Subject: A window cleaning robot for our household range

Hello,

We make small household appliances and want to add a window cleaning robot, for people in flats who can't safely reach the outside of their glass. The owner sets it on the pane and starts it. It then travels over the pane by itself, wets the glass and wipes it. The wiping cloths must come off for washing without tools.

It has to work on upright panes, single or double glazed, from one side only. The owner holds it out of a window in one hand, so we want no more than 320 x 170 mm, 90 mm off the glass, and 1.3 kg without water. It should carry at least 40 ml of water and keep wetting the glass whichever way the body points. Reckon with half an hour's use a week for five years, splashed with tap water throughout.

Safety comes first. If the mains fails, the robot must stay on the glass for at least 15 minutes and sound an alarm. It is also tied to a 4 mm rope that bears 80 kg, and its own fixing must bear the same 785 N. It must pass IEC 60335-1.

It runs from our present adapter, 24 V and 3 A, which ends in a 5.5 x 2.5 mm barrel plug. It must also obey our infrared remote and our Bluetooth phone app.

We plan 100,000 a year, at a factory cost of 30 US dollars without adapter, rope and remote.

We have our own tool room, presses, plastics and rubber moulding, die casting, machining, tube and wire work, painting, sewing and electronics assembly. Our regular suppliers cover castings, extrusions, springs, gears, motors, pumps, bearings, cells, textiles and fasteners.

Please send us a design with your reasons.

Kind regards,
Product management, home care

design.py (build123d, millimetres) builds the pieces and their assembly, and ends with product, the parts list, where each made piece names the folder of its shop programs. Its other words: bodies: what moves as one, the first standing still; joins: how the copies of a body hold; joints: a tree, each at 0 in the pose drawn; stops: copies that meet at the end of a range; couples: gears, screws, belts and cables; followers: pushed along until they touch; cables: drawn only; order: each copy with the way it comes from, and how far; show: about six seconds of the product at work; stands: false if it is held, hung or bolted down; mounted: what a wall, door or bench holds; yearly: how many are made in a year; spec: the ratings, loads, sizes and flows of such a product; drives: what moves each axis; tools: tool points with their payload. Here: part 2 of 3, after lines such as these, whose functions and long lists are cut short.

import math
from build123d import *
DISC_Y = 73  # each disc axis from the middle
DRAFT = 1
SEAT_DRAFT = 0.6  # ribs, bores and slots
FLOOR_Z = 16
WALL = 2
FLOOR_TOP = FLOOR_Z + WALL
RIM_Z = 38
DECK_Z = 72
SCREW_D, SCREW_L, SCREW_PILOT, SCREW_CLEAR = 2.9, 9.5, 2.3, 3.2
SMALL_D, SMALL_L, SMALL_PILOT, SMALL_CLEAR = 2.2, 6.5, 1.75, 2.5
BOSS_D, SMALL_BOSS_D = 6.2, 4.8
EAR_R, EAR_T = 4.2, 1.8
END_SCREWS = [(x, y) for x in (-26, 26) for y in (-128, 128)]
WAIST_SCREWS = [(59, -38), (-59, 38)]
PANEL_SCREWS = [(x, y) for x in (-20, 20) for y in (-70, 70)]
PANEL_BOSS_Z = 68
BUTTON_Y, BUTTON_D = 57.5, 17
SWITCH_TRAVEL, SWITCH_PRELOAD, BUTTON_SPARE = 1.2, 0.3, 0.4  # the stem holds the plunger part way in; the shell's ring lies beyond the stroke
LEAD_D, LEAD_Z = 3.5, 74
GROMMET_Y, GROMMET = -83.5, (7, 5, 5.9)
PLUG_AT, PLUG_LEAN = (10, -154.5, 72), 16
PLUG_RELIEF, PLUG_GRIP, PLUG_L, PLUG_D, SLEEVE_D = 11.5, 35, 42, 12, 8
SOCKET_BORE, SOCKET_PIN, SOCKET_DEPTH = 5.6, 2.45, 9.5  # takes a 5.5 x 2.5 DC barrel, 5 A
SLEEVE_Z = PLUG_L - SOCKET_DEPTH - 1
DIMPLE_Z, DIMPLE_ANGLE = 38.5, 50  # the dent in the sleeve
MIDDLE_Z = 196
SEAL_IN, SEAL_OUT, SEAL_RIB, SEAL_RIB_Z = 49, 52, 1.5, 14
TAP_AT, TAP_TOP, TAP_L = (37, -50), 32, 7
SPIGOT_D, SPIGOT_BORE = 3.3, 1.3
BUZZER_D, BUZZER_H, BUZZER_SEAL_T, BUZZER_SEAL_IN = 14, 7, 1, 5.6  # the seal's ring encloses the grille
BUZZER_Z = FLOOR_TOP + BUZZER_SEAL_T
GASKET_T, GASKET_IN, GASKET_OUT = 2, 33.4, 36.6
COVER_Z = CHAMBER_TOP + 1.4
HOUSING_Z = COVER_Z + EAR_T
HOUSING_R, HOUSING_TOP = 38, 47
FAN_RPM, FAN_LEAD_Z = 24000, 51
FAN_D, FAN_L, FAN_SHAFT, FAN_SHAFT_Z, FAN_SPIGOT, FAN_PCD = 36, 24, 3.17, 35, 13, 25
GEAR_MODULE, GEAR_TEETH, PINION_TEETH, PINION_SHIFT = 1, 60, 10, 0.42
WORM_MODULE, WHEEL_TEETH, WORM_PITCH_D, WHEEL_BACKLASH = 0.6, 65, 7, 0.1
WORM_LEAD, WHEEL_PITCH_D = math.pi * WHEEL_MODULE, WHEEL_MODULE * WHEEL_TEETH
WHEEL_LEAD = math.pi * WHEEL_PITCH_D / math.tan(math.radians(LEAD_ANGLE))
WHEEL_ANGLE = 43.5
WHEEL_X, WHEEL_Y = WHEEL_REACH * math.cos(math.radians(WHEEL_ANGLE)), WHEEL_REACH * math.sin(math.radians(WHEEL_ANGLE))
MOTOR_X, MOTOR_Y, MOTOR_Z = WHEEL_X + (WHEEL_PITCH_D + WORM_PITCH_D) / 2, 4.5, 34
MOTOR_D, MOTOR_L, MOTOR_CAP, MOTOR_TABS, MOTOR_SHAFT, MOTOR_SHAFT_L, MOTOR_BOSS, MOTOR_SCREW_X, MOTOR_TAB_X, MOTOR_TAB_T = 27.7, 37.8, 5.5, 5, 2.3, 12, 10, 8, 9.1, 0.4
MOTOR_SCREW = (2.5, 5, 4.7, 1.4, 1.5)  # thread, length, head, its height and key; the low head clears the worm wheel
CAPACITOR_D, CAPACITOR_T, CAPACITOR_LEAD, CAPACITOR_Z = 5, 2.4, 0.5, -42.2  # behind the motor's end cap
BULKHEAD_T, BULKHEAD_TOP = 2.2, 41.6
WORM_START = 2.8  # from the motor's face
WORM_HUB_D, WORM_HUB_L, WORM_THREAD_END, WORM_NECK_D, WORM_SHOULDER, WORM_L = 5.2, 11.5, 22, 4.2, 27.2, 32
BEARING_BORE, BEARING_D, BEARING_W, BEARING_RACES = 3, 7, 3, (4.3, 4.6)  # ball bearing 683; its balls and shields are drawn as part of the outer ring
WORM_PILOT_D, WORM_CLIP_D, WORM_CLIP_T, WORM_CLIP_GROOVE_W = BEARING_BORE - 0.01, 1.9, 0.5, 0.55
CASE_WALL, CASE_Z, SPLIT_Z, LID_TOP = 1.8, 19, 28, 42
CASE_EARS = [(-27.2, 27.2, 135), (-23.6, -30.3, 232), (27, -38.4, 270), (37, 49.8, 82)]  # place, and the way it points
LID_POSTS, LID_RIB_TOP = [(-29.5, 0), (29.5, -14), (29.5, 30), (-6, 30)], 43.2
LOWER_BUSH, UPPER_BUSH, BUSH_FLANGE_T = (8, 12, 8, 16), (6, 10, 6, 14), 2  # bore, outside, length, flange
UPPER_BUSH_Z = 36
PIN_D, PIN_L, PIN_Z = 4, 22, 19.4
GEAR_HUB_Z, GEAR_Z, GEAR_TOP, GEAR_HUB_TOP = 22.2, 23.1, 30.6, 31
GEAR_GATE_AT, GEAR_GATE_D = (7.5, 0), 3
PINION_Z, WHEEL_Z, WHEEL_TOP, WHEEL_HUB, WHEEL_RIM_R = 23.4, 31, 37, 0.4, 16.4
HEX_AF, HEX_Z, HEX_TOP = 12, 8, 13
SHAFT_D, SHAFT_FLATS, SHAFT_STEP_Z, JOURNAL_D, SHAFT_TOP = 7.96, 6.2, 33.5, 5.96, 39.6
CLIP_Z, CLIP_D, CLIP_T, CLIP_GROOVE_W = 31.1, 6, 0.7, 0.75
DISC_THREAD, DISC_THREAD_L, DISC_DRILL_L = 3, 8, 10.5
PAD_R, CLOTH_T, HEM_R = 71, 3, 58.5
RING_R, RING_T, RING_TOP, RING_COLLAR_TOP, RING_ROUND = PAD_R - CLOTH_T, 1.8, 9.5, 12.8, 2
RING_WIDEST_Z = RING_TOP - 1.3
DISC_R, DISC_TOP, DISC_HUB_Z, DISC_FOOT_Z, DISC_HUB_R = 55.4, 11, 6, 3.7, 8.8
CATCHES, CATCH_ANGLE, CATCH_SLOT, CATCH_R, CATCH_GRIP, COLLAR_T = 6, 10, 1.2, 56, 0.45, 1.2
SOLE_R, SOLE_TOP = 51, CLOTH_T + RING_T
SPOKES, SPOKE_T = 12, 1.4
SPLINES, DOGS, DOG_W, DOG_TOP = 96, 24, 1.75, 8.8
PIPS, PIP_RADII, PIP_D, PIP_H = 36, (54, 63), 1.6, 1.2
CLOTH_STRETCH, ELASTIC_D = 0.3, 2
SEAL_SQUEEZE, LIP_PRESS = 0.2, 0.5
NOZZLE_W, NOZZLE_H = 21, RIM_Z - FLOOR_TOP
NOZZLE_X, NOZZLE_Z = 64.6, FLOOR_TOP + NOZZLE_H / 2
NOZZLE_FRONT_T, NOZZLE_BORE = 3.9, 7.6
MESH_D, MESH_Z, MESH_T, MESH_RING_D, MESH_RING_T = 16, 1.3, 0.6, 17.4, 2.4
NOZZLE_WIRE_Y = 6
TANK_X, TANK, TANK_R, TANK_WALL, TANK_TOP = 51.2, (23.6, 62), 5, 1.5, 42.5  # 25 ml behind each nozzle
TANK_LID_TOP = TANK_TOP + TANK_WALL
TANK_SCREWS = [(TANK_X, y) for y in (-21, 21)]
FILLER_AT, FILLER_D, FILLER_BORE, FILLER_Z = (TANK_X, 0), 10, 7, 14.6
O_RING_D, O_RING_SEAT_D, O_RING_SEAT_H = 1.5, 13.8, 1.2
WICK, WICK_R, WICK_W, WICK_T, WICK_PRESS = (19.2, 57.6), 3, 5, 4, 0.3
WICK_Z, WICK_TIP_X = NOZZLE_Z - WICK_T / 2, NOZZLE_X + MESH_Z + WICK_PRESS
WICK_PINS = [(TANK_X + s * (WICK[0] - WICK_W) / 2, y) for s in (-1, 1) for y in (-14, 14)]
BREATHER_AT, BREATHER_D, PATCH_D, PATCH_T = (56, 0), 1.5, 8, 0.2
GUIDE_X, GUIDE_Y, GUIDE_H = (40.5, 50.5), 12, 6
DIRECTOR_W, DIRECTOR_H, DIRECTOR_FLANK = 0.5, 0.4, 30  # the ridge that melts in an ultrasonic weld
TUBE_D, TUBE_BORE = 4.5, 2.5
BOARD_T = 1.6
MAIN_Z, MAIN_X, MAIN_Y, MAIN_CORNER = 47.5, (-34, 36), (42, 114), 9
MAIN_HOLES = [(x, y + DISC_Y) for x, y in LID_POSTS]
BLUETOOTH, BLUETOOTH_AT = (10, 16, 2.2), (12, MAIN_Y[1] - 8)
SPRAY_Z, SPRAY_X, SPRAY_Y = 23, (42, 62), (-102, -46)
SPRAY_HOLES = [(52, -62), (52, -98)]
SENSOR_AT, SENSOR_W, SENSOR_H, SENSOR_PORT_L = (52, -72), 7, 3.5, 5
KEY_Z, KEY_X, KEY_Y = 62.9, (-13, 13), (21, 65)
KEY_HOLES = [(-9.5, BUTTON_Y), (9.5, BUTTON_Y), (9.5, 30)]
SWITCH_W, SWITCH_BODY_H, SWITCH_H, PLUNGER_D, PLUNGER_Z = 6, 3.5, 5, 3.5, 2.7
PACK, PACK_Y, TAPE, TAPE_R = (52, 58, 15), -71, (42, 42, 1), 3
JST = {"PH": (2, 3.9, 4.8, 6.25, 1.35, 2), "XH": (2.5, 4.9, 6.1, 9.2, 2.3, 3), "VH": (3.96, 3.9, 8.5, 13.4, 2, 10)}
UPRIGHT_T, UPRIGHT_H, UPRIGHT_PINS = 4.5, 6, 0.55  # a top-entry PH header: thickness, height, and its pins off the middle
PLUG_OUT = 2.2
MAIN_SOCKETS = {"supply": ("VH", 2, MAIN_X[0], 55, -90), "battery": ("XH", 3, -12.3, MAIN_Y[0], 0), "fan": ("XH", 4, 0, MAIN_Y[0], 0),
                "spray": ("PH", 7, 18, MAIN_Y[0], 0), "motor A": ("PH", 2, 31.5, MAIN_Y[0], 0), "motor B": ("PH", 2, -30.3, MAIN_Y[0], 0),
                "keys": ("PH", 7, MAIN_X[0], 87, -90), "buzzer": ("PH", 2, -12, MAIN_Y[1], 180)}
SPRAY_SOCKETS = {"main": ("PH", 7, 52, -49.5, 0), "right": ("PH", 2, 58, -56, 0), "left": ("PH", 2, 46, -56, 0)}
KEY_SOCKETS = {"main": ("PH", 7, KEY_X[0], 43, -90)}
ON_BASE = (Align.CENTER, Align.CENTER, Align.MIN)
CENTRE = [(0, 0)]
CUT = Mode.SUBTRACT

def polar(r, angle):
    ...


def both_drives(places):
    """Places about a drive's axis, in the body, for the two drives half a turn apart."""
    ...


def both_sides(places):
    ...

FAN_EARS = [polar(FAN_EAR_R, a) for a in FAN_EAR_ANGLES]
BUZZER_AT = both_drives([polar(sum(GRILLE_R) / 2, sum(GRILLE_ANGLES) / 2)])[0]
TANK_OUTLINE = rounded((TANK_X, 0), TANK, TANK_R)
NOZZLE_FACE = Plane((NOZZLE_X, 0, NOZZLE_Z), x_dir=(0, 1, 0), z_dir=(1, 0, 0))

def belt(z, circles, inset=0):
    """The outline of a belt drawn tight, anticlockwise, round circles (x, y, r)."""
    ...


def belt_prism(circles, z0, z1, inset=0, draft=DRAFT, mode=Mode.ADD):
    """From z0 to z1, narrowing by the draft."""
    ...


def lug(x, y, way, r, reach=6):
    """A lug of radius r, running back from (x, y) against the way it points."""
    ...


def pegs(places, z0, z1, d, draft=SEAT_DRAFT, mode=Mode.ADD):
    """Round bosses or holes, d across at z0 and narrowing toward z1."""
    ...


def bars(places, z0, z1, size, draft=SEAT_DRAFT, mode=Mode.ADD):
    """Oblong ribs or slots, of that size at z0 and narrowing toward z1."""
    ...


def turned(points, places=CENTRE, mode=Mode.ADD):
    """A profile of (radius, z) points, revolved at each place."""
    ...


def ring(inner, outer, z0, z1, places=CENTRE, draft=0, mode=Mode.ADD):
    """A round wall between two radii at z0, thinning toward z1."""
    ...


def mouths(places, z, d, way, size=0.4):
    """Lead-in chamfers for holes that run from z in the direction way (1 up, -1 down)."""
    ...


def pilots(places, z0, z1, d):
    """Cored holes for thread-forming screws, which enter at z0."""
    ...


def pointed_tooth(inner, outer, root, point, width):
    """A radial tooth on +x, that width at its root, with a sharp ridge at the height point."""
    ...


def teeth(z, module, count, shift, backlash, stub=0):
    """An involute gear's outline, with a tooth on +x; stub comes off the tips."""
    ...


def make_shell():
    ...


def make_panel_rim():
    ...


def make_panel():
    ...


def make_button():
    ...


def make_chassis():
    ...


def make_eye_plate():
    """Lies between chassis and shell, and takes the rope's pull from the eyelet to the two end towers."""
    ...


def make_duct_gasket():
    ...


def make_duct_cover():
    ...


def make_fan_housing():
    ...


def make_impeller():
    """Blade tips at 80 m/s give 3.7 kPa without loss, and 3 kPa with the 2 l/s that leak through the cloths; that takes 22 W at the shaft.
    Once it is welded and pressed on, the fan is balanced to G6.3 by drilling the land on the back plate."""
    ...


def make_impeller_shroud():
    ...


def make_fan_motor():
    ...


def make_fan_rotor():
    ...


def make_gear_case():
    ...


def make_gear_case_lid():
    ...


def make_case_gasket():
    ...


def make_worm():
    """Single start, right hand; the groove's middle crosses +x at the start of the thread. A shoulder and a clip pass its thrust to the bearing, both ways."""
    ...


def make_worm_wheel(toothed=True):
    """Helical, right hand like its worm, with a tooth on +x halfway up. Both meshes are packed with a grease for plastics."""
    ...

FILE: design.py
def make_output_gear():
    middle, rim = (GEAR_Z + GEAR_TOP) / 2, 25.8
    with BuildPart() as gear:
        extrude(teeth(GEAR_Z, GEAR_MODULE, GEAR_TEETH, -PINION_SHIFT, 0.1).rotate(Axis.Z, WHEEL_ANGLE), GEAR_TOP - GEAR_Z, dir=(0, 0, 1))
        ring(7, rim, GEAR_TOP, middle + 1.1, draft=2, mode=CUT)
        ring(7, rim, GEAR_Z, middle - 1.1, draft=2, mode=CUT)
        with Locations((0, 0, middle)):
            for way in (0, 60, 120):
                Box(2 * rim + 1, 1.5, GEAR_TOP - GEAR_Z - 1.5, rotation=(0, 0, way))
        pegs(CENTRE, GEAR_HUB_Z, GEAR_HUB_TOP, 13, 0)
        pegs([GEAR_GATE_AT], middle, GEAR_HUB_TOP, GEAR_GATE_D, 2)  # the gate's pad, outside the shaft's clip
        with BuildSketch(Plane.XY.offset(GEAR_HUB_Z)):
            Circle(SHAFT_D / 2 + 0.05)
            Rectangle(SHAFT_FLATS + 0.08, 2 * SHAFT_D, mode=Mode.INTERSECT)
        extrude(amount=GEAR_HUB_TOP - GEAR_HUB_Z, mode=CUT)
        turned([(0, GEAR_HUB_Z), (SHAFT_D / 2 + 0.3, GEAR_HUB_Z), (SHAFT_FLATS / 2 - 0.1, GEAR_HUB_Z + 0.9), (0, GEAR_HUB_Z + 0.9)], mode=CUT)  # lead-in
    return gear.part


def make_output_shaft():
    r, journal = SHAFT_D / 2, JOURNAL_D / 2
    with BuildPart() as shaft:
        with BuildSketch(Plane.XY.offset(HEX_Z)):
            RegularPolygon(HEX_AF / 2, 6, major_radius=False)
        extrude(amount=HEX_TOP - HEX_Z)
        turned([(HEX_AF / 2, HEX_Z), (HEX_AF / 2 + 1.2, HEX_Z), (HEX_AF / 2 + 1.2, HEX_Z + 0.7)], mode=CUT)
        turned([(0, HEX_TOP), (r, HEX_TOP), (r, CLIP_Z), (CLIP_D / 2, CLIP_Z), (CLIP_D / 2, CLIP_Z + CLIP_GROOVE_W), (r, CLIP_Z + CLIP_GROOVE_W), (r, SHAFT_STEP_Z - 0.4),
                (r - 0.4, SHAFT_STEP_Z), (journal, SHAFT_STEP_Z), (journal, SHAFT_TOP - 0.5), (journal - 0.5, SHAFT_TOP), (0, SHAFT_TOP)])
        bars([(s * (SHAFT_FLATS / 2 + 2), 0) for s in (1, -1)], GEAR_HUB_Z, SHAFT_TOP, (4, 2 * SHAFT_D), 0, CUT)
        core = DISC_THREAD / 2 - 0.25
        turned([(0, HEX_Z), (DISC_THREAD / 2, HEX_Z), (DISC_THREAD / 2, HEX_Z + DISC_THREAD_L), (core, HEX_Z + DISC_THREAD_L), (core, HEX_Z + DISC_DRILL_L),
                (0, HEX_Z + DISC_DRILL_L + 0.6 * core)], mode=CUT)
    return shaft.part


def make_drive_motor():
    with BuildPart() as motor:
        pegs(CENTRE, MOTOR_CAP - MOTOR_L, 0, MOTOR_D, 0)
        fillet(motor.faces().sort_by(Axis.Z)[-1].edges(), 0.9)
        pegs(CENTRE, -MOTOR_L, MOTOR_CAP - MOTOR_L, MOTOR_D - 1, 0)
        pegs(CENTRE, -MOTOR_L - MOTOR_TABS / 2, 2, MOTOR_BOSS, 0)
        pegs(CENTRE, -3, 2, MOTOR_SHAFT + 0.04, 0, CUT)
        bars([(s * MOTOR_TAB_X, 0) for s in (1, -1)], -MOTOR_L - MOTOR_TABS, -MOTOR_L, (MOTOR_TAB_T, 2.8), 0)
        pegs([(s * MOTOR_SCREW_X, 0) for s in (1, -1)], -3.5, 0, 2.5, 0, CUT)
    return motor.part


def make_drive_motor_shaft():
    with BuildPart() as shaft:
        pegs(CENTRE, -2.9, MOTOR_SHAFT_L, MOTOR_SHAFT, 0)
        chamfer(shaft.edges().group_by(Axis.Z)[-1], 0.2)
    return shaft.part


def make_suppression_capacitor():
    """In the motor's coordinates; each lead is bent to lie along a terminal."""
    r = CAPACITOR_LEAD / 2
    x = MOTOR_TAB_X - MOTOR_TAB_T / 2 - r
    with BuildPart() as capacitor:
        pegs([(0, CAPACITOR_D / 4)], CAPACITOR_Z - CAPACITOR_T / 2, CAPACITOR_Z + CAPACITOR_T / 2, CAPACITOR_D, 0)
        fillet(capacitor.edges().filter_by(GeomType.CIRCLE), 0.8)
        with BuildLine() as leads:
            FilletPolyline((-x, 0, -MOTOR_L - 1), (-x, 0, CAPACITOR_Z), (x, 0, CAPACITOR_Z), (x, 0, -MOTOR_L - 1), radius=2 * r)
        with BuildSketch(Plane((-x, 0, -MOTOR_L - 1))):
            Circle(r)
        sweep(path=leads.wire())
    return capacitor.part


def make_bush(bore, outside, length, flange):
    """The flange stands on z = 0."""
    with BuildPart() as bush:
        pegs(CENTRE, BUSH_FLANGE_T - length, 0, outside, 0)
        pegs(CENTRE, 0, BUSH_FLANGE_T, flange, 0)
        pegs(CENTRE, -length, BUSH_FLANGE_T, bore, 0, CUT)
        rims = bush.edges().filter_by(GeomType.CIRCLE).group_by(Axis.Z)
        chamfer(rims[0] + rims[-1], 0.4)
    return bush.part


def make_thrust_washer():
    with BuildPart() as washer:
        ring(4.1, 7.5, HEX_TOP, FLOOR_Z - BUSH_FLANGE_T)
    return washer.part


def make_wheel_pin():
    with BuildPart() as pin:
        pegs(CENTRE, 0, PIN_L, PIN_D, 0)
        chamfer(pin.edges().filter_by(GeomType.CIRCLE), 0.4)
    return pin.part


def make_clip(groove, outside, thick):
    with BuildPart() as clip:
        ring(groove / 2, outside / 2, 0, thick)
        bars([(0, outside / 2)], 0, thick, (0.88 * groove, outside), 0, CUT)
    return clip.part


def make_bearing_ring(inner, outer):
    with BuildPart() as race:
        ring(inner / 2, outer / 2, 0, BEARING_W)
        chamfer(race.edges().filter_by(GeomType.CIRCLE), 0.1)
    return race.part


# ---------------------------------------------------------------- Pads

def make_disc():
    under = DISC_TOP - WALL
    with BuildPart() as disc:
        # spokes, deepest at the hub
        for k in range(SPOKES):
            loft([Face.make_rect(DISC_R - DISC_HUB_R, thick, Plane(((DISC_R + DISC_HUB_R) / 2 - 1, 0, z))).rotate(Axis.Z, k * 360 / SPOKES)
                  for z, thick in ((under, SPOKE_T), (DISC_FOOT_Z, SPOKE_T - 0.15))], ruled=True)
        turned([(2 * DISC_HUB_R, DISC_FOOT_Z), (DISC_R - 6, DISC_HUB_Z), (DISC_R, DISC_HUB_Z), (DISC_R, DISC_FOOT_Z)], mode=CUT)
        # the rim ends in a lip, behind which the ring's catches snap
        turned([(0, DISC_HUB_Z), (DISC_HUB_R - 1.7, DISC_HUB_Z), (DISC_HUB_R - 1.6, DISC_FOOT_Z), (DISC_HUB_R - 0.1, DISC_FOOT_Z), (DISC_HUB_R, under), (DISC_R - 1.9, under),
                (DISC_R - 1.8, SOLE_TOP), (DISC_R - 0.1, SOLE_TOP), (DISC_R, DISC_TOP - 1.4), (CATCH_R, DISC_TOP - 0.3), (CATCH_R, DISC_TOP), (DISC_HUB_R + 0.1, DISC_TOP),
                (DISC_HUB_R, HEX_TOP - 0.2), (0, HEX_TOP - 0.2)])
        # fine pointed splines take the ring's dogs at any angle, with 0.3 degrees of play
        spline = pointed_tooth(SOLE_R + 0.2, DISC_R - 1.5, under, SOLE_TOP + 0.2, SPOKE_T + 0.04)
        with PolarLocations(0, SPLINES):
            add(spline)
        # vents
        pegs([polar(38, (k + 0.5) * 360 / SPOKES) for k in range(SPOKES)], under, DISC_TOP, 12, 0, CUT)
        # hexagon socket for the output shaft
        with BuildSketch(Plane.XY.offset(HEX_Z)):
            RegularPolygon(HEX_AF / 2 + 0.04, 6, major_radius=False)
        extrude(amount=HEX_TOP - HEX_Z, taper=-SEAT_DRAFT, mode=CUT)
        turned([(0, HEX_TOP - 1.3), (HEX_AF / 2 - 0.1, HEX_TOP - 1.3), (HEX_AF / 2 + 1.2, HEX_TOP), (0, HEX_TOP)], mode=CUT)
        pegs(CENTRE, DISC_HUB_Z, HEX_Z, DISC_THREAD + 0.4, 0, CUT)
    return disc.part


def make_disc_seal():
    """The root is squeezed in its groove, where the disc also keeps it; the greased lip points outward, so that the vacuum draws it onto the disc."""
    root, tip = SEAL_RIB_Z - 0.4, DISC_TOP - LIP_PRESS
    flank = lambda wall, side: [(wall + side * 0.2, FLOOR_Z), (wall - side * SEAL_SQUEEZE, FLOOR_Z - 0.4), (wall - side * SEAL_SQUEEZE, root)]
    with BuildPart() as seal:
        turned([*flank(SEAL_IN, 1), (SEAL_OUT - 1.5, root), (SEAL_OUT + 1.4, tip), (SEAL_OUT + 2.4, tip), (SEAL_OUT + 2.4, tip + 0.7), *flank(SEAL_OUT, -1)[::-1]])
    return seal.part


def make_cloth_ring():
    """Each catch's upper ramp leads it over the disc's lip, and its lower one lets go when the ring is peeled off."""
    collar, hook = CATCH_R + 0.15, CATCH_R - CATCH_GRIP
    wall = [(collar - 0.1, SOLE_TOP), (collar + COLLAR_T, SOLE_TOP), (collar + COLLAR_T - 0.1, DISC_TOP + 1.2), (collar + 0.3, DISC_TOP + 1.2), (collar, DISC_TOP + 0.6)]
    catch = [(collar - 0.05, SOLE_TOP), (collar + COLLAR_T - 0.1, SOLE_TOP), (collar + 0.75, RING_COLLAR_TOP), (collar + 0.05, RING_COLLAR_TOP), (hook, DISC_TOP + 0.7),
             (hook, DISC_TOP + CATCH_GRIP), (collar, DISC_TOP - 0.15)]
    step = 360 / CATCHES
    with BuildPart() as carrier:
        turned([(SOLE_R, CLOTH_T), (RING_R - 0.2, CLOTH_T), (RING_R, RING_WIDEST_Z), (RING_R - 1, RING_TOP - 0.2), (RING_R - 1.7, RING_TOP - 0.2), (RING_R - 1.9, SOLE_TOP), (SOLE_R, SOLE_TOP)])
        fillet(carrier.edges().filter_by(GeomType.CIRCLE).group_by(Axis.Z)[0].sort_by(SortBy.RADIUS)[-1], RING_ROUND)
        # a collar centres it on the disc; slots set the catches free of the collar
        for k in range(CATCHES):
            for profile, start, angle in ((catch, k * step, CATCH_ANGLE), (wall, k * step + CATCH_ANGLE, step - CATCH_ANGLE)):
                revolve(Face(Wire.make_polygon([(*polar(r, start), z) for r, z in profile])), Axis.Z, angle)
                belt_prism(lug(*polar(collar + 2, start), start, CATCH_SLOT / 2, 4), SOLE_TOP, RING_COLLAR_TOP, 0, -DRAFT, CUT)
        dog = pointed_tooth(SOLE_R + 0.4, DISC_R - 2.1, SOLE_TOP, DOG_TOP, DOG_W)
        with PolarLocations(0, DOGS, 180 / SPLINES):
            add(dog)
        # gussets behind the outer wall
        with Locations((0, 0, SOLE_TOP)), PolarLocations(RING_R - 4, 18):
            Box(6, 1.1, 3, align=ON_BASE)
        # the suction presses these pips into the cloth, and they drive it
        pegs([polar(r, (k + n / 2) * 360 / PIPS) for n, r in enumerate(PIP_RADII) for k in range(PIPS)], CLOTH_T, CLOTH_T - PIP_H, PIP_D, 25)
    return carrier.part


def cloth_former(grow=0, mode=Mode.ADD):
    """The inside of the cloth, a little smaller than its ring, grown by a thickness."""
    with BuildSketch(Plane.XZ) as profile:
        with Locations((0, CLOTH_T - grow)):
            Rectangle(RING_R - CLOTH_STRETCH + grow, RING_TOP - CLOTH_T + 2 * grow, align=Align.MIN)
        fillet(profile.vertices().group_by(Axis.X)[-1], RING_ROUND + grow)
    revolve(profile.sketch, Axis.Z, mode=mode)


def make_cloth():
    # A porous microfibre cap, through which the fan draws. The elastic gathers its hem, which is drawn smooth
    with BuildPart() as cloth:
        cloth_former(CLOTH_T)
        cloth_former(mode=CUT)
        pegs(CENTRE, RING_TOP, RING_TOP + CLOTH_T, 2 * HEM_R, 0, CUT)
        fillet(cloth.edges(Select.LAST).filter_by(GeomType.CIRCLE).sort_by(Axis.Z)[0], CLOTH_T - 0.2)
    return cloth.part


def make_hem_elastic():
    with BuildPart() as elastic:
        with Locations((0, 0, RING_TOP + 0.25)):
            Torus(HEM_R + 0.25, ELASTIC_D / 2)
    return elastic.part


# ---------------------------------------------------------------- Spray

def make_tank():
    """One on each side, with its nozzle welded straight onto its wall."""
    bottom = FLOOR_TOP + TANK_WALL
    with BuildPart() as tank:
        belt_prism(TANK_OUTLINE, TANK_TOP, FLOOR_TOP)
        fillet(tank.edges().group_by(Axis.Z)[0], 1.5)
        bars([(NOZZLE_X - 2.5, 0)], FLOOR_TOP, RIM_Z - 0.1, (5, NOZZLE_W - 0.1), 0)
        belt_prism(TANK_OUTLINE, TANK_TOP, bottom, TANK_WALL, mode=CUT)
        # a pilot centres the nozzle's front and squeezes the mesh's ring; the wick passes through it
        with Locations(NOZZLE_FACE):
            Cylinder(MESH_RING_D / 2 + 0.05, 0.6, align=ON_BASE)
            Cone(NOZZLE_BORE / 2 - 0.1, NOZZLE_BORE / 2 + 0.1, 10, mode=CUT)
        pegs([FILLER_AT], FLOOR_TOP, FILLER_Z, FILLER_D, DRAFT)
        pegs([FILLER_AT], bottom, FILLER_Z, FILLER_BORE, -DRAFT, CUT)
        mouths([FILLER_AT], FILLER_Z, FILLER_BORE + 0.2, 1, 0.5)
        pegs(TANK_SCREWS, FLOOR_TOP + 6.8, bottom, SMALL_BOSS_D, -DRAFT)
        pilots(TANK_SCREWS, FLOOR_TOP, FLOOR_TOP + 5.3, SMALL_PILOT)
        pegs(WICK_PINS, WICK_Z, bottom, 2, -DRAFT)
    return tank.part


def make_tank_lid():
    with BuildPart() as lid:
        # the weld's ridge, drawn unmelted, and the tongue that locates the lid
        belt_prism(TANK_OUTLINE, TANK_TOP, TANK_TOP - DIRECTOR_H, (TANK_WALL - DIRECTOR_W) / 2, DIRECTOR_FLANK)
        belt_prism(TANK_OUTLINE, TANK_TOP, TANK_TOP - DIRECTOR_H, (TANK_WALL + DIRECTOR_W) / 2, -DIRECTOR_FLANK, CUT)
        belt_prism(TANK_OUTLINE, TANK_TOP, TANK_TOP - 1.5, TANK_WALL + 0.05, 6)
        belt_prism(TANK_OUTLINE, TANK_TOP, TANK_TOP - 1.5, TANK_WALL + 1.2, 0, CUT)
        extrude(belt(TANK_TOP, TANK_OUTLINE), TANK_WALL)
        pegs(WICK_PINS, WICK_Z + WICK_T - 1, TANK_TOP, 2, -DRAFT)
        pegs([BREATHER_AT], TANK_TOP, TANK_LID_TOP, BREATHER_D, 0, CUT)
        # guides for the wires that pass the fan
        bars([(x, s * GUIDE_Y) for x in GUIDE_X for s in (1, -1)], TANK_LID_TOP, TANK_LID_TOP + GUIDE_H, (1.3, 4))
    return lid.part


def make_wick():
    """Polyester felt. The frame lies along all four walls, so that some of it dips in the water however the body turns; its tongue presses on the mesh."""
    with BuildPart() as wick:
        with BuildSketch(Plane.XY.offset(WICK_Z)):
            with Locations((TANK_X, 0)):
                RectangleRounded(*WICK, WICK_R)
                Rectangle(WICK_TIP_X - TANK_X, WICK_W, align=(Align.MIN, Align.CENTER))
                RectangleRounded(WICK[0] - 2 * WICK_W, WICK[1] - 2 * WICK_W, WICK_R, mode=CUT)
        extrude(amount=WICK_T)
    return wick.part


def make_vent_patch():
    with BuildPart() as patch:
        pegs(CENTRE, 0, PATCH_T, PATCH_D, 0)
    return patch.part


def make_o_ring():
    with BuildPart() as seal:
        Torus((FILLER_D + O_RING_D) / 2, O_RING_D / 2)
    return seal.part


def make_fill_cap():
    inside, r = FLOOR_TOP + TANK_WALL, FILLER_BORE / 2 + 0.3
    with BuildPart() as cap:
        extrude(belt(FILLER_Z - 1.6, [(0, 0, 6), (10, 0, 3)]), 1.6)
        turned([(1.9, FILLER_Z), (r, FILLER_Z), (r, inside), (r + 0.2, inside + 0.4), (r - 0.7, inside + 1.8), (2, inside + 1.8)])
    return cap.part


def make_nozzle_front():
    """z points out of the body, from the joint with the tank."""
    with BuildPart() as front:
        bars(CENTRE, 0, NOZZLE_FRONT_T, (NOZZLE_W - 0.1, NOZZLE_H - 0.2), DRAFT)
        fillet(front.edges().group_by(Axis.Z)[-1], 0.5)
        turned([(0, 0), (MESH_RING_D / 2 + 0.15, 0), (MESH_RING_D / 2 + 0.1, MESH_RING_T + 0.2), (3.5, MESH_RING_T + 0.2), (3.6, MESH_RING_T + 0.8), (4.8, NOZZLE_FRONT_T),
                (0, NOZZLE_FRONT_T)], mode=CUT)
        # the mesh's lead leaves to either side
        bars([(0, NOZZLE_WIRE_Y)], 0, MESH_Z + 0.9, (NOZZLE_W + 2, 1.8), mode=CUT)
        # the weld's ridges, drawn unmelted
        bars([(s * 7, t * 8.7) for s in (1, -1) for t in (1, -1)], 0, -DIRECTOR_H, (5, DIRECTOR_W), DIRECTOR_FLANK)
    return front.part


def make_mesh_disc():
    with BuildPart() as mesh:
        pegs(CENTRE, MESH_Z, MESH_Z + MESH_T, MESH_D, 0)
        pegs([(0, 0)] + [polar(1.2, a) for a in range(0, 360, 60)], MESH_Z, MESH_Z + MESH_T, 0.6, 0, CUT)
    return mesh.part


def make_mesh_ring():
    with BuildPart() as seal:
        ring(4, MESH_RING_D / 2, 0.4, 0.4 + MESH_RING_T)
        pegs(CENTRE, MESH_Z, MESH_Z + MESH_T, MESH_D, 0, CUT)
    return seal.part


def make_pressure_tube():
    """One half circle, three diameters in radius, from the tap to the sensor."""
    start, rise = (*TAP_AT, TAP_TOP - TAP_L), TAP_TOP + 2
    with BuildPart() as tube:
        with BuildLine() as way:
            Line(start, (*TAP_AT, rise))
            TangentArc((*TAP_AT, rise), (*SENSOR_AT, rise), tangent=(0, 0, 1))
            Line((*SENSOR_AT, rise), (*SENSOR_AT, SPRAY_Z + BOARD_T + SENSOR_H))
        with BuildSketch(Plane(start)):
            Circle(TUBE_D / 2)
            Circle(TUBE_BORE / 2, mode=CUT)
        sweep(path=way.wire())
    return tube.part


# ---------------------------------------------------------------- Electrics

def board_corners(xs, ys, far=0):
    """A board's outline, anticlockwise, with its far corners cut off."""
    ends = [(xs[1], ys[1] - far), (xs[1] - far, ys[1]), (xs[0] + far, ys[1]), (xs[0], ys[1] - far)] if far else [(xs[1], ys[1]), (xs[0], ys[1])]
    return [(xs[0], ys[0]), (xs[1], ys[0]), *ends]


MAIN_OUTLINE = board_corners(MAIN_X, MAIN_Y, MAIN_CORNER)
SPRAY_OUTLINE = board_corners(SPRAY_X, SPRAY_Y)
KEY_OUTLINE = board_corners(KEY_X, KEY_Y)


def bare_board(outline, holes):
    with BuildPart() as board:
        extrude(Face(Wire.make_polygon(outline)), BOARD_T)
        pegs(holes, 0, BOARD_T, SMALL_CLEAR, 0, CUT)
    return board.part


def make_main_board():
    series, _, x, y, _ = MAIN_SOCKETS["supply"]
    pitch, front = JST[series][0], JST[series][3]
    with BuildPart() as board:
        add(bare_board(MAIN_OUTLINE, MAIN_HOLES))
        pegs([(x + front, y + s * pitch / 2) for s in (1, -1)], 0, BOARD_T, 1.7, 0, CUT)  # for the supply socket's pins
    return board.part


def make_spray_board():
    return bare_board(SPRAY_OUTLINE, SPRAY_HOLES)


def make_button_board():
    return bare_board(KEY_OUTLINE, KEY_HOLES)


def make_socket(series, ways, upright=False):
    """A JST header: its mouth lies at y = 0 and faces -y."""
    pitch, beyond, high, front, back, _ = JST[series]
    wide, deep, thin = pitch * (ways - 1) + beyond, UPRIGHT_H if upright else front + back, (high - UPRIGHT_T) / 2 if upright else 0
    with BuildPart() as socket:
        bars([(0, deep / 2)], thin, high - thin, (wide, deep), 0)
        bars([(0, 2.3)], 0.6, high - 0.6, (wide - 1.2, 4.6), 0, CUT)
        bars([(0, 2)], high - 0.6, high, (1.4, 4), 0, CUT)  # keyway
    return socket.part


def make_harness_plug(series, ways):
    pitch, beyond, high = JST[series][:3]
    wide = pitch * (ways - 1) + beyond
    with BuildPart() as plug:
        bars([(0, 2.3)], 0.6, high - 0.6, (wide - 1.14, 4.6), 0)
        bars([(0, -PLUG_OUT / 2)], 0.3, high - 0.3, (wide, PLUG_OUT), 0)
        bars([(0, 1.8)], high - 0.6, high - 0.3, (1.2, 3.6), 0)  # key
    return plug.part


def make_vacuum_sensor():
    with BuildPart() as sensor:
        bars(CENTRE, 0, SENSOR_H, (SENSOR_W, SENSOR_W), 0)
        pegs(CENTRE, SENSOR_H, SENSOR_H + SENSOR_PORT_L, SPIGOT_D - 0.1, 0)
        pegs(CENTRE, SENSOR_H - 1, SENSOR_H + SENSOR_PORT_L, SPIGOT_BORE, 0, CUT)
    return sensor.part


def make_switch_body():
    side, high = SWITCH_W / 2, SWITCH_BODY_H
    leg = [(side - 0.3, 1), (side - 0.3, 1.3), (side + 0.7, 1.3), (side + 0.7, 0.3), (side + 1.5, 0.3), (side + 1.5, 0), (side + 0.4, 0), (side + 0.4, 1)]
    with BuildPart() as body:
        bars(CENTRE, 0, high - 0.4, (SWITCH_W, SWITCH_W), 0)
        bars(CENTRE, high - 0.4, high, (SWITCH_W - 0.3, SWITCH_W - 0.3), 0)  # the steel cover
        pegs([(s * 0.38 * SWITCH_W, t * 0.38 * SWITCH_W) for s in (-1, 1) for t in (-1, 1)], high, high + 0.2, 0.14 * SWITCH_W, 0)
        pegs(CENTRE, PLUNGER_Z - SWITCH_TRAVEL, high, PLUNGER_D + 0.2, 0, CUT)
        for y in (-2.25, 2.25):
            with BuildSketch(Plane.XZ.offset(y)):
                with BuildLine():
                    Polyline(*leg, close=True)
                make_face()
                mirror(about=Plane.YZ)
            extrude(amount=0.35, both=True)
    return body.part


def make_switch_plunger():
    with BuildPart() as plunger:
        pegs(CENTRE, PLUNGER_Z, SWITCH_H, PLUNGER_D, 0)
        chamfer(plunger.edges().group_by(Axis.Z)[-1], 0.15)
    return plunger.part


def make_buzzer_seal():
    with BuildPart() as seal:
        ring(BUZZER_SEAL_IN, BUZZER_D / 2, 0, BUZZER_SEAL_T)
    return seal.part


def make_buzzer():
    """Its mouth faces down, over the grille."""
    with BuildPart() as buzzer:
        pegs(CENTRE, 0, BUZZER_H, BUZZER_D, 0)
        pegs(CENTRE, 0, 1, 3, 0, CUT)
    return buzzer.part


def make_bluetooth_module():
    """The end without the steel can is the antenna, at the main board's edge."""
    with BuildPart() as module:
        bars(CENTRE, 0, 0.8, BLUETOOTH[:2], 0)
        bars([(0, -2.5)], 0.8, BLUETOOTH[2], (BLUETOOTH[0] - 1, 10), 0)
    return module.part


def make_battery():
    with BuildPart() as pack:
        with BuildSketch(Plane.YZ):
            SlotOverall(PACK[1], PACK[2])
        extrude(amount=PACK[0] / 2, both=True)
        fillet(pack.faces().filter_by(Axis.X).edges(), 1.5)
    return pack.part


def make_battery_tape():
    with BuildPart() as tape:
        with BuildSketch():
            RectangleRounded(TAPE[0], TAPE[1], TAPE_R)
        extrude(amount=TAPE[2])
    return tape.part


def make_lead_grommet():
    with BuildPart() as grommet:
        bars(CENTRE, DECK_Z, DECK_Z + GROMMET[2], GROMMET[:2], 0)
        with Locations((0, 0, LEAD_Z)):
            Cylinder(LEAD_D / 2, 2 * GROMMET[1], rotation=(90, 0, 0), mode=CUT)
    return grommet.part


def make_plug():
    """z runs from the lead to the tip."""
    with BuildPart() as plug:
        turned([(0, 0), (3.2, 0), (3.5, 0.4), (3.8, PLUG_RELIEF), (5.5, PLUG_RELIEF + 1.6), (PLUG_D / 2, 24), (PLUG_D / 2, PLUG_GRIP - 0.5), (PLUG_D / 2 - 0.5, PLUG_GRIP), (0, PLUG_GRIP)])
        for k in range(4):
            ring(2.7, 5, 2.4 + 2.5 * k, 3.3 + 2.5 * k, mode=CUT)  # strain relief
            ring(5.4, 7, 18.6 + 1.7 * k, 19.3 + 1.7 * k, mode=CUT)  # grip
        bars(CENTRE, 2, PLUG_RELIEF, (1.4, 6.8), 0)
        pegs(CENTRE, SLEEVE_Z, PLUG_GRIP, SLEEVE_D, 0, CUT)
    return plug.part

def make_plug_sleeve():
    with BuildPart() as sleeve:
        pegs(CENTRE, SLEEVE_Z, PLUG_L, SLEEVE_D, 0)
        chamfer(sleeve.edges().group_by(Axis.Z)[-1], 0.5)
        ring(SOCKET_PIN / 2, SOCKET_BORE / 2, PLUG_L - SOCKET_DEPTH, PLUG_L, mode=CUT)
        with Locations(Rot(0, 0, DIMPLE_ANGLE) * Pos(SLEEVE_D / 2, 0, DIMPLE_Z)):
            Box(0.8, 1, 1.8, mode=CUT)
    return sleeve.part


def make_screw(d, length, head, high, point):
    """A cross-recessed pan-head screw; point is the length of a thread-forming tip."""
    tip = [(0.1 * d, -length), (d / 2, point - length)] if point else [(0.38 * d, -length), (d / 2, 0.12 * d - length)]
    with BuildPart() as screw:
        turned([(0, -length), *tip, (d / 2, 0), (head / 2, 0), (head / 2, high), (0, high)])
        fillet(screw.edges().filter_by(GeomType.CIRCLE).sort_by(Axis.Z)[-1], 0.5 * high)
        bars(CENTRE, 0.45 * high, high, (0.5 * head, 0.12 * head), 0, CUT)
        bars(CENTRE, 0.45 * high, high, (0.12 * head, 0.5 * head), 0, CUT)
    return screw.part


def make_button_screw(d, length, head, high, key):
    """A button-head screw with a hexagon socket."""
    crown, rim = (0.2 * head, high), (head / 2, 0.15 * high)
    with BuildPart() as screw:
        with BuildSketch(Plane.XZ):
            with BuildLine():
                Polyline(crown, (0, high), (0, -length), (0.38 * d, -length), (d / 2, 0.12 * d - length), (d / 2, 0), (head / 2, 0), rim)
                RadiusArc(crown, rim, 0.55 * head)
            make_face()
        revolve(axis=Axis.Z)
        with BuildSketch(Plane.XY.offset(high)):
            RegularPolygon(key / 2, 6, major_radius=False)
        extrude(amount=-0.6 * high, mode=CUT)
    return screw.part


# ---------------------------------------------------------------- Assembly

ON_GLASS = Pos(0, 0, MIDDLE_Z) * Rot(90, 0, 0)
DRIVES = [ON_GLASS * Rot(0, 0, turn) * Pos(0, DISC_Y, 0) for turn in (0, 180)]
MOTOR_AT = Pos(MOTOR_X, MOTOR_Y, MOTOR_Z) * Rot(-90, 0, 0)
SIDES = [ON_GLASS * Rot(0, 0, turn) for turn in (0, 180)]
NOZZLES = [side * Location(NOZZLE_FACE) for side in SIDES]
BEARING_AT = MOTOR_AT * Pos(0, 0, WORM_START + WORM_SHOULDER)
PLUG_WAY = (*polar(1, PLUG_LEAN - 90), 0)
HEAD_DOWN = Rot(180, 0, 0)
# A gap of the pinion faces the output gear, and the worm's groove takes the wheel's nearest tooth.
WHEEL_TURN = (WHEEL_ANGLE + 180 + 180 / PINION_TEETH) % (360 / PINION_TEETH)
TOOTH_Y = WHEEL_Y + math.radians(math.remainder(WHEEL_TURN, 360 / WHEEL_TEETH)) * WHEEL_PITCH_D / 2
WORM_TURN = 180 - 360 * (TOOTH_Y - MOTOR_Y - WORM_START - WORM_HUB_L) / WORM_LEAD
FACING_UP = Pos(0, 0, UPRIGHT_H) * Rot(-90, 0, 0) * Pos(0, 0, -JST["PH"][2] / 2)
SOCKETS = [(board, use, *socket[:2], Pos(*socket[2:4], z + BOARD_T) * Rot(0, 0, socket[4]) * (FACING_UP if kind == "Upright socket" else Pos(0, 0, 0)), kind)
           for board, z, sockets, kind in (("Main board", MAIN_Z, MAIN_SOCKETS, "Socket"), ("Spray board", SPRAY_Z, SPRAY_SOCKETS, "Upright socket"), ("Button board", KEY_Z, KEY_SOCKETS, "Socket"))
           for use, socket in sockets.items()]


def at(places, z, turn=Rot(0, 0, 0)):
    return [ON_GLASS * Pos(x, y, z) * turn for x, y in places]


def alike(kind, series, ways):
    """The places that take this socket, or this plug."""
    return [s for s in SOCKETS if s[2:4] == (series, ways) and kind in ("Plug", s[5])]


def connectors(kind, series, ways):
    piece = make_harness_plug(series, ways) if kind == "Plug" else make_socket(series, ways, kind == "Upright socket")
    return [ON_GLASS * s[4] * piece for s in alike(kind, series, ways)]


def copies(piece, places):
    return [place * piece for place in places]


def in_drives(piece, *places):
    return [drive * place * piece for drive in DRIVES for place in places or [Pos(0, 0, 0)]]


if __name__ == "__main__":
    screw = make_screw(SCREW_D, SCREW_L, 5.5, 2.4, 2.3)
    small_screw = make_screw(SMALL_D, SMALL_L, 4.2, 1.8, 1.8)
    m3_screw = make_screw(3, 6, 5.6, 2.4, 0)
    plug_at = ON_GLASS * Location(Plane(PLUG_AT, x_dir=(*polar(1, PLUG_LEAN), 0), z_dir=PLUG_WAY))
    switch_at = ON_GLASS * Pos(0, BUTTON_Y, KEY_Z + BOARD_T) * Rot(0, 0, 90)
    assembly = Compound(children=[
        ON_GLASS * make_chassis(),  # Chassis-1
        ON_GLASS * make_eye_plate(),  # Eye plate-1
        ON_GLASS * make_shell(),  # Shell-1
        ON_GLASS * make_panel_rim(),  # Panel rim-1
        ON_GLASS * make_panel(),  # Panel-1
        ON_GLASS * Pos(0, BUTTON_Y, 0) * make_button(),  # Button-1
        ON_GLASS * Pos(0, 0, COVER_Z - GASKET_T) * make_duct_gasket(),  # Duct gasket-1
        ON_GLASS * make_duct_cover(),  # Duct cover-1
        ON_GLASS * make_fan_housing(),  # Fan housing-1
        ON_GLASS * make_impeller(),  # Impeller-1
        ON_GLASS * make_impeller_shroud(),  # Impeller shroud-1
        ON_GLASS * Pos(0, 0, HOUSING_TOP) * make_fan_motor(),  # Fan motor-1
        ON_GLASS * Pos(0, 0, HOUSING_TOP) * make_fan_rotor(),  # Fan rotor-1
        *in_drives(make_gear_case()),  # Gear case
        *in_drives(make_gear_case_lid()),  # Gear case lid
        *in_drives(make_case_gasket(), Pos(0, 0, FLOOR_TOP)),  # Case gasket
        *in_drives(make_drive_motor(), MOTOR_AT),  # Drive motor
        *in_drives(make_drive_motor_shaft(), MOTOR_AT),  # Drive motor shaft
        *in_drives(make_suppression_capacitor(), MOTOR_AT),  # Suppression capacitor
        *in_drives(make_worm(), MOTOR_AT * Pos(0, 0, WORM_START) * Rot(0, 0, WORM_TURN)),  # Worm
        *in_drives(make_bearing_ring(BEARING_BORE, BEARING_RACES[0]), BEARING_AT),  # Worm bearing inner
        *in_drives(make_bearing_ring(BEARING_RACES[1], BEARING_D), BEARING_AT),  # Worm bearing outer
        *in_drives(make_clip(WORM_CLIP_D, 4.5, WORM_CLIP_T), BEARING_AT * Pos(0, 0, BEARING_W + 0.02)),  # Worm clip
        *in_drives(make_worm_wheel(), Pos(WHEEL_X, WHEEL_Y, 0) * Rot(0, 0, WHEEL_TURN)),  # Worm wheel
        *in_drives(make_wheel_pin(), Pos(WHEEL_X, WHEEL_Y, PIN_Z)),  # Wheel pin
        *in_drives(make_output_gear()),  # Output gear
        *in_drives(make_output_shaft()),  # Output shaft
        *in_drives(make_clip(CLIP_D, 12, CLIP_T), Pos(0, 0, CLIP_Z)),  # Shaft clip
        *in_drives(make_bush(*LOWER_BUSH), Pos(0, 0, FLOOR_Z) * HEAD_DOWN),  # Lower bush
        *in_drives(make_bush(*UPPER_BUSH), Pos(0, 0, UPPER_BUSH_Z) * HEAD_DOWN),  # Upper bush
        *in_drives(make_thrust_washer()),  # Thrust washer
        *in_drives(make_disc_seal()),  # Disc seal
        *in_drives(make_disc()),  # Disc
        *in_drives(make_cloth_ring()),  # Cloth ring
        *in_drives(make_cloth()),  # Cloth
        *in_drives(make_hem_elastic()),  # Hem elastic
        *copies(make_tank(), SIDES),  # Tank
        *copies(make_tank_lid(), SIDES),  # Tank lid
        *copies(make_wick(), SIDES),  # Wick
        *copies(make_vent_patch(), at(both_sides([BREATHER_AT]), TANK_LID_TOP)),  # Vent patch
        *copies(make_o_ring(), at(both_sides([FILLER_AT]), FLOOR_TOP - O_RING_SEAT_H / 2)),  # Filler seal
        *copies(make_fill_cap(), [side * Pos(*FILLER_AT, 0) for side in SIDES]),  # Fill cap
        *copies(make_nozzle_front(), NOZZLES),  # Nozzle front
        *copies(make_mesh_disc(), NOZZLES),  # Mesh disc
        *copies(make_mesh_ring(), NOZZLES),  # Mesh ring
        ON_GLASS * make_pressure_tube(),  # Pressure tube-1
        ON_GLASS * Pos(*BUZZER_AT, FLOOR_TOP) * make_buzzer_seal(),  # Buzzer seal-1
        ON_GLASS * Pos(*BUZZER_AT, BUZZER_Z) * make_buzzer(),  # Buzzer-1
        ON_GLASS * Pos(*BLUETOOTH_AT, MAIN_Z + BOARD_T) * make_bluetooth_module(),  # Bluetooth module-1
        ON_GLASS * Pos(0, 0, MAIN_Z) * make_main_board(),  # Main board-1
        ON_GLASS * Pos(0, 0, SPRAY_Z) * make_spray_board(),  # Spray board-1
        ON_GLASS * Pos(0, 0, KEY_Z) * make_button_board(),  # Button board-1
        ON_GLASS * Pos(*SENSOR_AT, SPRAY_Z + BOARD_T) * make_vacuum_sensor(),  # Vacuum sensor-1
        switch_at * make_switch_body(),  # Switch body-1
        switch_at * Pos(0, 0, -SWITCH_PRELOAD) * make_switch_plunger(),  # Switch plunger-1
        *connectors("Socket", "PH", 2),  # Socket PH2
        *connectors("Socket", "PH", 7),  # Socket PH7
        *connectors("Socket", "XH", 3),  # Socket XH3
        *connectors("Socket", "XH", 4),  # Socket XH4
        *connectors("Socket", "VH", 2),  # Socket VH2
        *connectors("Upright socket", "PH", 2),  # Upright socket PH2
        *connectors("Upright socket", "PH", 7),  # Upright socket PH7
        *connectors("Plug", "PH", 2),  # Plug PH2
        *connectors("Plug", "PH", 7),  # Plug PH7
        *connectors("Plug", "XH", 3),  # Plug XH3
        *connectors("Plug", "XH", 4),  # Plug XH4
        *connectors("Plug", "VH", 2),  # Plug VH2
        ON_GLASS * Pos(0, PACK_Y, LID_RIB_TOP) * make_battery_tape(),  # Battery tape-1
        ON_GLASS * Pos(0, PACK_Y, LID_RIB_TOP + TAPE[2] + PACK[2] / 2) * make_battery(),  # Battery-1
        ON_GLASS * Pos(0, GROMMET_Y, 0) * make_lead_grommet(),  # Lead grommet-1
        plug_at * make_plug(),  # Power plug-1
        plug_at * make_plug_sleeve(),  # Plug sleeve-1
        *copies(screw, at(END_SCREWS + WAIST_SCREWS, RIM_Z - WALL, HEAD_DOWN)),  # Shell screw
        *copies(screw, at(PANEL_SCREWS, PANEL_BOSS_Z - WALL, HEAD_DOWN)),  # Panel screw
        *copies(screw, at(FAN_EARS, HOUSING_Z + EAR_T)),  # Fan screw
        *copies(screw, at(both_drives(CASE_EARS), SPLIT_Z + EAR_T)),  # Case screw
        *copies(small_screw, at(MAIN_HOLES, MAIN_Z + BOARD_T) + at(SPRAY_HOLES, SPRAY_Z + BOARD_T) + at(KEY_HOLES, KEY_Z, HEAD_DOWN)),  # Board screw
        *copies(small_screw, at(both_sides(TANK_SCREWS), FLOOR_Z, HEAD_DOWN)),  # Tank screw
        *copies(m3_screw, at([(s * FAN_PCD / 2, 0) for s in (1, -1)], HOUSING_TOP - WALL, HEAD_DOWN)),  # Fan motor screw
        *in_drives(make_screw(3, 8, 5.6, 2.4, 0), Pos(0, 0, DISC_HUB_Z) * HEAD_DOWN),  # Disc screw
        *in_drives(make_button_screw(*MOTOR_SCREW), *[MOTOR_AT * Pos(s * MOTOR_SCREW_X, 0, BULKHEAD_T) for s in (1, -1)]),  # Motor screw
    ])


# ---------------------------------------------------------------- Product

def world(x, y, z):
    return [x, -z, y + MIDDLE_Z]


def way(x, y, z):
    return [x, -z, y]


UP, DOWN = way(0, 0, 1), way(0, 0, -1)


def named(piece, count, first=1):
    return [f"{piece}-{k}" for k in range(first, first + count)]


def connector(kind, board, use):
    """The name of a socket's or a plug's copy."""
    socket = next(s for s in SOCKETS if s[:2] == (board, use))
    kind = "Plug" if kind == "Plug" else socket[5]
    return f"{kind} {socket[2]}{socket[3]}-{alike(kind, *socket[2:4]).index(socket) + 1}"


def mouth(place):
    """The way that a socket faces."""
    return tuple((place * Pos(0, -1, 0)).position - place.position)


def pins(board, use, sense=1):
    """Where the wires leave (sense 1) or enter (-1) a plug, from pin 1 on."""
    _, _, series, ways, place, _ = next(s for s in SOCKETS if s[:2] == (board, use))
    return [(tuple((place * Pos(JST[series][0] * (k - (ways - 1) / 2), -PLUG_OUT, JST[series][2] / 2)).position), tuple(sense * v for v in mouth(place))) for k in range(ways)]


def lead_in(board, use):
    """Where a two-core lead enters its plug."""
    (a, direction), (b, _) = pins(board, use, -1)
    return tuple((Vector(a) + Vector(b)) / 2), direction


def wire(d, colour, start, *rest):
    """Points in the body; the ends, and any other, may come with a direction."""
    points = [p if len(p) == 2 else (p,) for p in (start, *rest)]
    return {"d": d, "finish": f"{colour} plastic", "through": [["body", world(*p[0]), *[way(*v) for v in p[1:]]] for p in points]}


def harness(d, colours, starts, route, ends):
    """Single cores that run side by side, or seven in a round bundle, twisted as far as their two ends ask."""
    middle = lambda spots: sum((Vector(p) for p, _ in spots), Vector()) / len(spots)
    row = lambda spots: Vector(spots[-1][0]) - Vector(spots[0][0])
    path, n = [middle(starts), *map(Vector, route), middle(ends)], len(colours)
    spots = [polar(d, a) for a in (180, 120, 240)] + CENTRE + [polar(d, a) for a in (60, 300, 0)] if n == 7 else [((k - (n - 1) / 2) * (d + 0.1), 0) for k in range(n)]
    across, frames = row(starts), []
    for a, b, c in zip(path, path[1:], path[2:]):
        along = (c - a).normalized()
        across -= along * across.dot(along)
        frames.append(Plane(b, x_dir=across, z_dir=along))
    twist = math.degrees(math.atan2(row(ends).dot(frames[-1].y_dir), row(ends).dot(frames[-1].x_dir)))
    frames = [frame.location * Rot(0, 0, twist * k / (len(frames) - 1)) for k, frame in enumerate(frames)]
    return [wire(d, colour, start, *[tuple((frame * Pos(*spot, 0)).position) for frame in frames], end) for colour, start, spot, end in zip(colours, starts, spots, ends)]


def motor_tab(drive, side):
    x, y = both_drives([(MOTOR_X + side * MOTOR_TAB_X, MOTOR_Y - MOTOR_L - MOTOR_TABS + 1.5)])[drive]
    return (x, y, MOTOR_Z + 1.4), (0, 0, 1)


def nozzle_lead(side):
    """It leaves the mesh's ring through the groove in the nozzle's front, toward the cord end."""
    x, z = side * (NOZZLE_X + MESH_Z), NOZZLE_Z + NOZZLE_WIRE_Y
    return ((x, -6.4, z), (0, -1, 0)), ((x, -NOZZLE_W / 2, z), (0, -1, 0)), (side * (NOZZLE_X + 0.7), -22, z)


def drive_steps(k):
    s = 3 - 2 * k
    along = way(0, s, 0)
    back = way(0, -s, 0)
    return [
        {"group": f"motor {k}", "steps": [{"put": [f"Drive motor-{k}", f"Drive motor shaft-{k}"]}, {"put": [f"Worm-{k}"], "from": along, "travel": 15},
                                         {"put": [f"Suppression capacitor-{k}"], "from": back, "travel": 10}]},
        {"group": f"shaft {k}", "steps": [{"put": [f"Output shaft-{k}"]}, {"put": [f"Thrust washer-{k}"], "from": UP, "travel": 30}]},
        {"group": f"lid {k}", "steps": [{"put": [f"Gear case lid-{k}"]}, {"put": [f"Upper bush-{k}"], "from": DOWN, "travel": 15}]},
        {"group": f"drive {k}", "steps": [
            {"put": [f"Gear case-{k}"]},
            {"put": [f"Lower bush-{k}"], "from": DOWN, "travel": 12},
            {"put": [f"Wheel pin-{k}"], "from": UP, "travel": 25},
            {"put": [f"Worm bearing outer-{k}", f"Worm bearing inner-{k}"], "from": UP, "travel": 15},
            {"put": [f"@motor {k}"], "from": back, "travel": 80},
            {"put": named("Motor screw", 2, 2 * k - 1), "from": along, "travel": 45},
            {"put": [f"Worm clip-{k}"], "from": UP, "travel": 15},
            {"put": [f"@shaft {k}"], "from": DOWN, "travel": 30},
            {"put": [f"Output gear-{k}"], "from": UP, "travel": 25},
            {"put": [f"Shaft clip-{k}"], "from": back, "travel": 40},
            {"put": [f"Worm wheel-{k}"], "from": UP, "travel": 25, "lead": WHEEL_LEAD, "at": world(*both_drives([(WHEEL_X, WHEEL_Y)])[k - 1], WHEEL_Z)},
            {"put": [f"@lid {k}"], "from": UP, "travel": 20}]},
        {"group": f"cloth {k}", "steps": [{"put": [f"Cloth-{k}"]}, {"put": [f"Hem elastic-{k}"], "from": UP, "travel": 8}]},
        {"group": f"pad {k}", "steps": [{"put": [f"Cloth ring-{k}"]}, {"put": [f"@cloth {k}"], "from": DOWN, "travel": 15}]}]


def tank_steps(k):
    outward = way(3 - 2 * k, 0, 0)
    return [
        {"group": f"nozzle {k}", "steps": [{"put": [f"Nozzle front-{k}"]}, {"put": [f"Mesh disc-{k}", f"Mesh ring-{k}"], "from": way(2 * k - 3, 0, 0), "travel": 6}]},
        {"group": f"tank {k}", "steps": [
            {"put": [f"Tank-{k}"]},
            {"put": [f"Wick-{k}"], "from": UP, "travel": 25},  # its tongue folds up, and springs into the nozzle's bore
            {"put": [f"Tank lid-{k}"], "from": UP, "travel": 20},
            {"put": [f"@nozzle {k}"], "from": outward, "travel": 6},
            {"put": [f"Vent patch-{k}"], "from": UP, "travel": 10},
            {"put": [f"Filler seal-{k}"], "from": DOWN, "travel": 8}]}]


def board_steps(board, *parts):
    sockets = [connector("Socket", *s[:2]) for s in SOCKETS if s[0] == board]
    return {"group": board.lower(), "steps": [{"put": [f"{board}-1"]}, {"put": sockets, "from": UP, "travel": 10}, *[{"put": p, "from": UP, "travel": 10} for p in parts]]}


def plug_steps(board):
    return [{"put": [connector("Plug", *s[:2])], "path": [way(*[5.5 * v for v in mouth(s[4])]), way(0, 0, 40)]} for s in SOCKETS if s[0] == board]


def made(name, material, finish, **more):
    return {name: {"folder": name.lower().replace(" ", "_"), "material": material, "finish": finish, **more}}


def bought(name, what, material, finish, grams, **more):
    return {name: {"bought": what, "material": material, "finish": finish, "grams": grams, **more}}


def tapped(d, pitch, spots, z0, z1):
    return [{"male": False, "d": d, "pitch": pitch, "from": [x, 0, z0], "to": [x, 0, z1]} for x in spots]


FAN_MOTOR = f"brushless blower motor 36 x 24, wound for 12 V, {FAN_RPM} rpm held from 12 to 26 V, input limited to 36 W, coated driver and sealed ball bearings inside, PWM and speed signal, knurled shaft"
DRIVE_MOTOR = "small brushed DC motor 385, 24 V, 9000 rpm"  # ordered with 0.2 to 0.5 of end play
ATOMISER = "ultrasonic mesh atomiser disc 16 mm, 108 kHz, 1.5 W, in its silicone ring"
SWITCH = "tactile switch 6 x 6 x 5 with rubber dome, surface mount, travel 1.2 mm, 3.5 N"
LEAD = "DC power lead 24 V 5 A with overmoulded plug and grommet"
CONNECTORS = {"Socket": "side-entry header", "Upright socket": "top-entry header", "Plug": "crimp housing"}
PAD = lambda k: [f"{piece}-{k}" for piece in ("Disc", "Cloth ring", "Cloth", "Hem elastic", "Disc screw", "Output shaft", "Output gear", "Shaft clip")]
WORM_RATIO, SPUR_RATIO = WHEEL_TEETH, GEAR_TEETH / PINION_TEETH
# 8 mN m at 7500 rpm, 390 to 1, 45% efficient when greased; the bridges limit the motors to 0.6 A, which gives 13 mN m. Scrubbing takes about 1.1 N m.
DISC_RATING = {"rated": 1.4, "peak": 2.3, "speed": 115}
SEVEN = ("red", "black", "grey", "white", "yellow", "green", "blue")
GUIDE = -sum(GUIDE_X) / 2

product = {
    "name": "Window cleaning robot",
    "yearly": 100000,
    "pieces": {
        **made("Chassis", "ABS", "black plastic"),
        **made("Eye plate", "stainless spring steel 301", "stainless steel"),
        **made("Shell", "ABS", "white plastic"),
        **made("Panel rim", "ABS", "#08080a plastic"),
        **made("Panel", "PC", "#050506 plastic"),  # a black that lets infrared through
        **made("Button", "ABS", "#2c2d2f plastic"),
        **made("Duct gasket", "foam", "dark grey foam"),
        **made("Duct cover", "ABS", "black plastic"),
        **made("Fan housing", "PA6-GF30", "black plastic"),
        **made("Impeller", "PA6-GF30", "#d9d4c2 plastic"),
        **made("Impeller shroud", "PA6-GF30", "#d9d4c2 plastic"),
        **made("Gear case", "PA6-GF30", "black plastic"),
        **made("Gear case lid", "PA6-GF30", "black plastic"),
        **made("Case gasket", "foam", "dark grey foam"),
        **made("Worm", "brass C360", "brass"),
        **made("Worm wheel", "acetal (POM)", "white plastic"),
        **made("Output gear", "PA6-GF30", "#e8e2cc plastic"),
        **made("Output shaft", "stainless steel 303", "stainless steel", threads=tapped(DISC_THREAD, 0.5, [0], HEX_Z, HEX_Z + DISC_THREAD_L)),
        **made("Disc seal", "silicone", "grey rubber"),
        **made("Disc", "ABS", "black plastic"),
        **made("Cloth ring", "PP", "black plastic"),
        **made("Cloth", "fabric", "#b4b3b0 fabric"),
        **made("Tank", "ABS", "#dfe6ea plastic"),
        **made("Tank lid", "ABS", "#dfe6ea plastic"),
        **made("Fill cap", "silicone", "grey rubber"),
        **made("Nozzle front", "ABS", "white plastic"),
        **made("Wick", "felt", "white felt"),
        **made("Battery tape", "foam", "dark grey foam"),
        **made("Buzzer seal", "foam", "dark grey foam"),  # sticky on both faces
        **made("Main board", "FR4", "green"),
        **made("Spray board", "FR4", "green"),
        **made("Button board", "FR4", "green"),
        **bought("Fan motor", FAN_MOTOR, "steel", "zinc steel", 84, threads=tapped(3, 0.5, [-FAN_PCD / 2, FAN_PCD / 2], 0, 5)),
        **bought("Fan rotor", FAN_MOTOR, "stainless steel", "stainless steel", 22),
        **bought("Drive motor", DRIVE_MOTOR, "steel", "zinc steel", 75.2, threads=tapped(2.5, 0.45, [-MOTOR_SCREW_X, MOTOR_SCREW_X], 0, -3.5)),
        **bought("Drive motor shaft", DRIVE_MOTOR, "steel", "steel", 0.48),
        **bought("Suppression capacitor", "ceramic disc capacitor 10 nF 100 V, 5 mm, tinned leads", "ceramic", "#d9a441 plastic", 0.15),
        **bought("Lower bush", "flanged sintered bush 8 x 12 x 8, flange 16 x 2", "sintered bronze SINT-A50, oil-soaked", "bronze, brass-coloured", 4.48),
        **bought("Upper bush", "flanged sintered bush 6 x 10 x 6, flange 14 x 2", "sintered bronze SINT-A50, oil-soaked", "bronze, brass-coloured", 2.99),
        **bought("Thrust washer", "acetal thrust washer 8.2 x 15 x 1", "acetal (POM)", "white plastic", 0.2),
        **bought("Mesh disc", ATOMISER, "stainless steel", "stainless steel", 0.8),
        **bought("Mesh ring", ATOMISER, "silicone", "white rubber", 0.4),
        **bought("Hem elastic", "elastic cord ring 2 x 100, stretched to 118", "rubber", "#b4b3b0 fabric", 1),
        **bought("Vent patch", "membrane vent 8 mm on a self-adhesive polyester backing, passes air and holds water to 0.5 bar", "PET", "white plastic", 0.02),
        **bought("Pressure tube", "silicone tube 2.5 x 4.5, 57 mm", "silicone", "#e9eef0 rubber", 0.7, tube=TUBE_D),
        **bought("Vacuum sensor", "vacuum sensor XGZP6859D, 3.3 V, I2C, -10 kPa", "PPS", "black plastic", 0.4),
        **bought("Buzzer", "splash-proof piezo sounder 14 x 7, 4 kHz, up to 30 V, with leads", "ABS", "black plastic", 1.5),
        **bought("Bluetooth module", "Bluetooth Low Energy module 10 x 16 x 2.2, 3.3 V, with antenna", "FR4", "zinc steel", 0.6),
        **bought("Switch body", SWITCH, "pa6", "black plastic", 0.25),
        **bought("Switch plunger", SWITCH, "pom", "grey plastic", 0.034),
        **bought("Battery", "lithium-ion pack 4 x 14500, 14.8 V 500 mAh, 5 A, with protection board, thermistor and leads", "lithium cells in shrink wrap", "#1456c8 plastic", 80),
        **bought("Lead grommet", LEAD, "PVC", "black plastic", 0.2),
        **bought("Power plug", LEAD, "PVC", "#141415 plastic", 4),
        **bought("Plug sleeve", LEAD, "brass", "chrome", 1.8),
        **{f"{kind} {series}{ways}": {"bought": f"JST {series} {CONNECTORS[kind]}, {ways} ways, keyed, {JST[series][5]} A", "material": "PA6", "finish": "white plastic", "grams": 0.1 * ways}
           for _, _, series, ways, _, socket in SOCKETS for kind in (socket, "Plug")},
        **{f"Worm bearing {race}": {"bought": "BEARING 683"} for race in ("inner", "outer")},
        "Worm clip": {"bought": f"DIN6799 {WORM_CLIP_D}"},
        "Filler seal": {"bought": f"ORING {FILLER_D}x{O_RING_D}"},
        "Wheel pin": {"bought": f"ISO2338 {PIN_D}x{PIN_L}"},
        "Shaft clip": {"bought": f"DIN6799 {CLIP_D}"},
        **{f"{use} screw": {"bought": f"TAPPING {SCREW_D}x{SCREW_L}"} for use in ("Shell", "Panel", "Fan", "Case")},
        **{f"{use} screw": {"bought": f"TAPPING {SMALL_D}x{SMALL_L}"} for use in ("Board", "Tank")},
        # The three metric screws come with a nylon locking patch, which isn't drawn
        "Fan motor screw": {"bought": "ISO7045 M3x6"},
        "Disc screw": {"bought": "ISO7045 M3x8", "material": "stainless steel 304"},
        "Motor screw": {"bought": "ISO7380 M2.5x5"},
    },
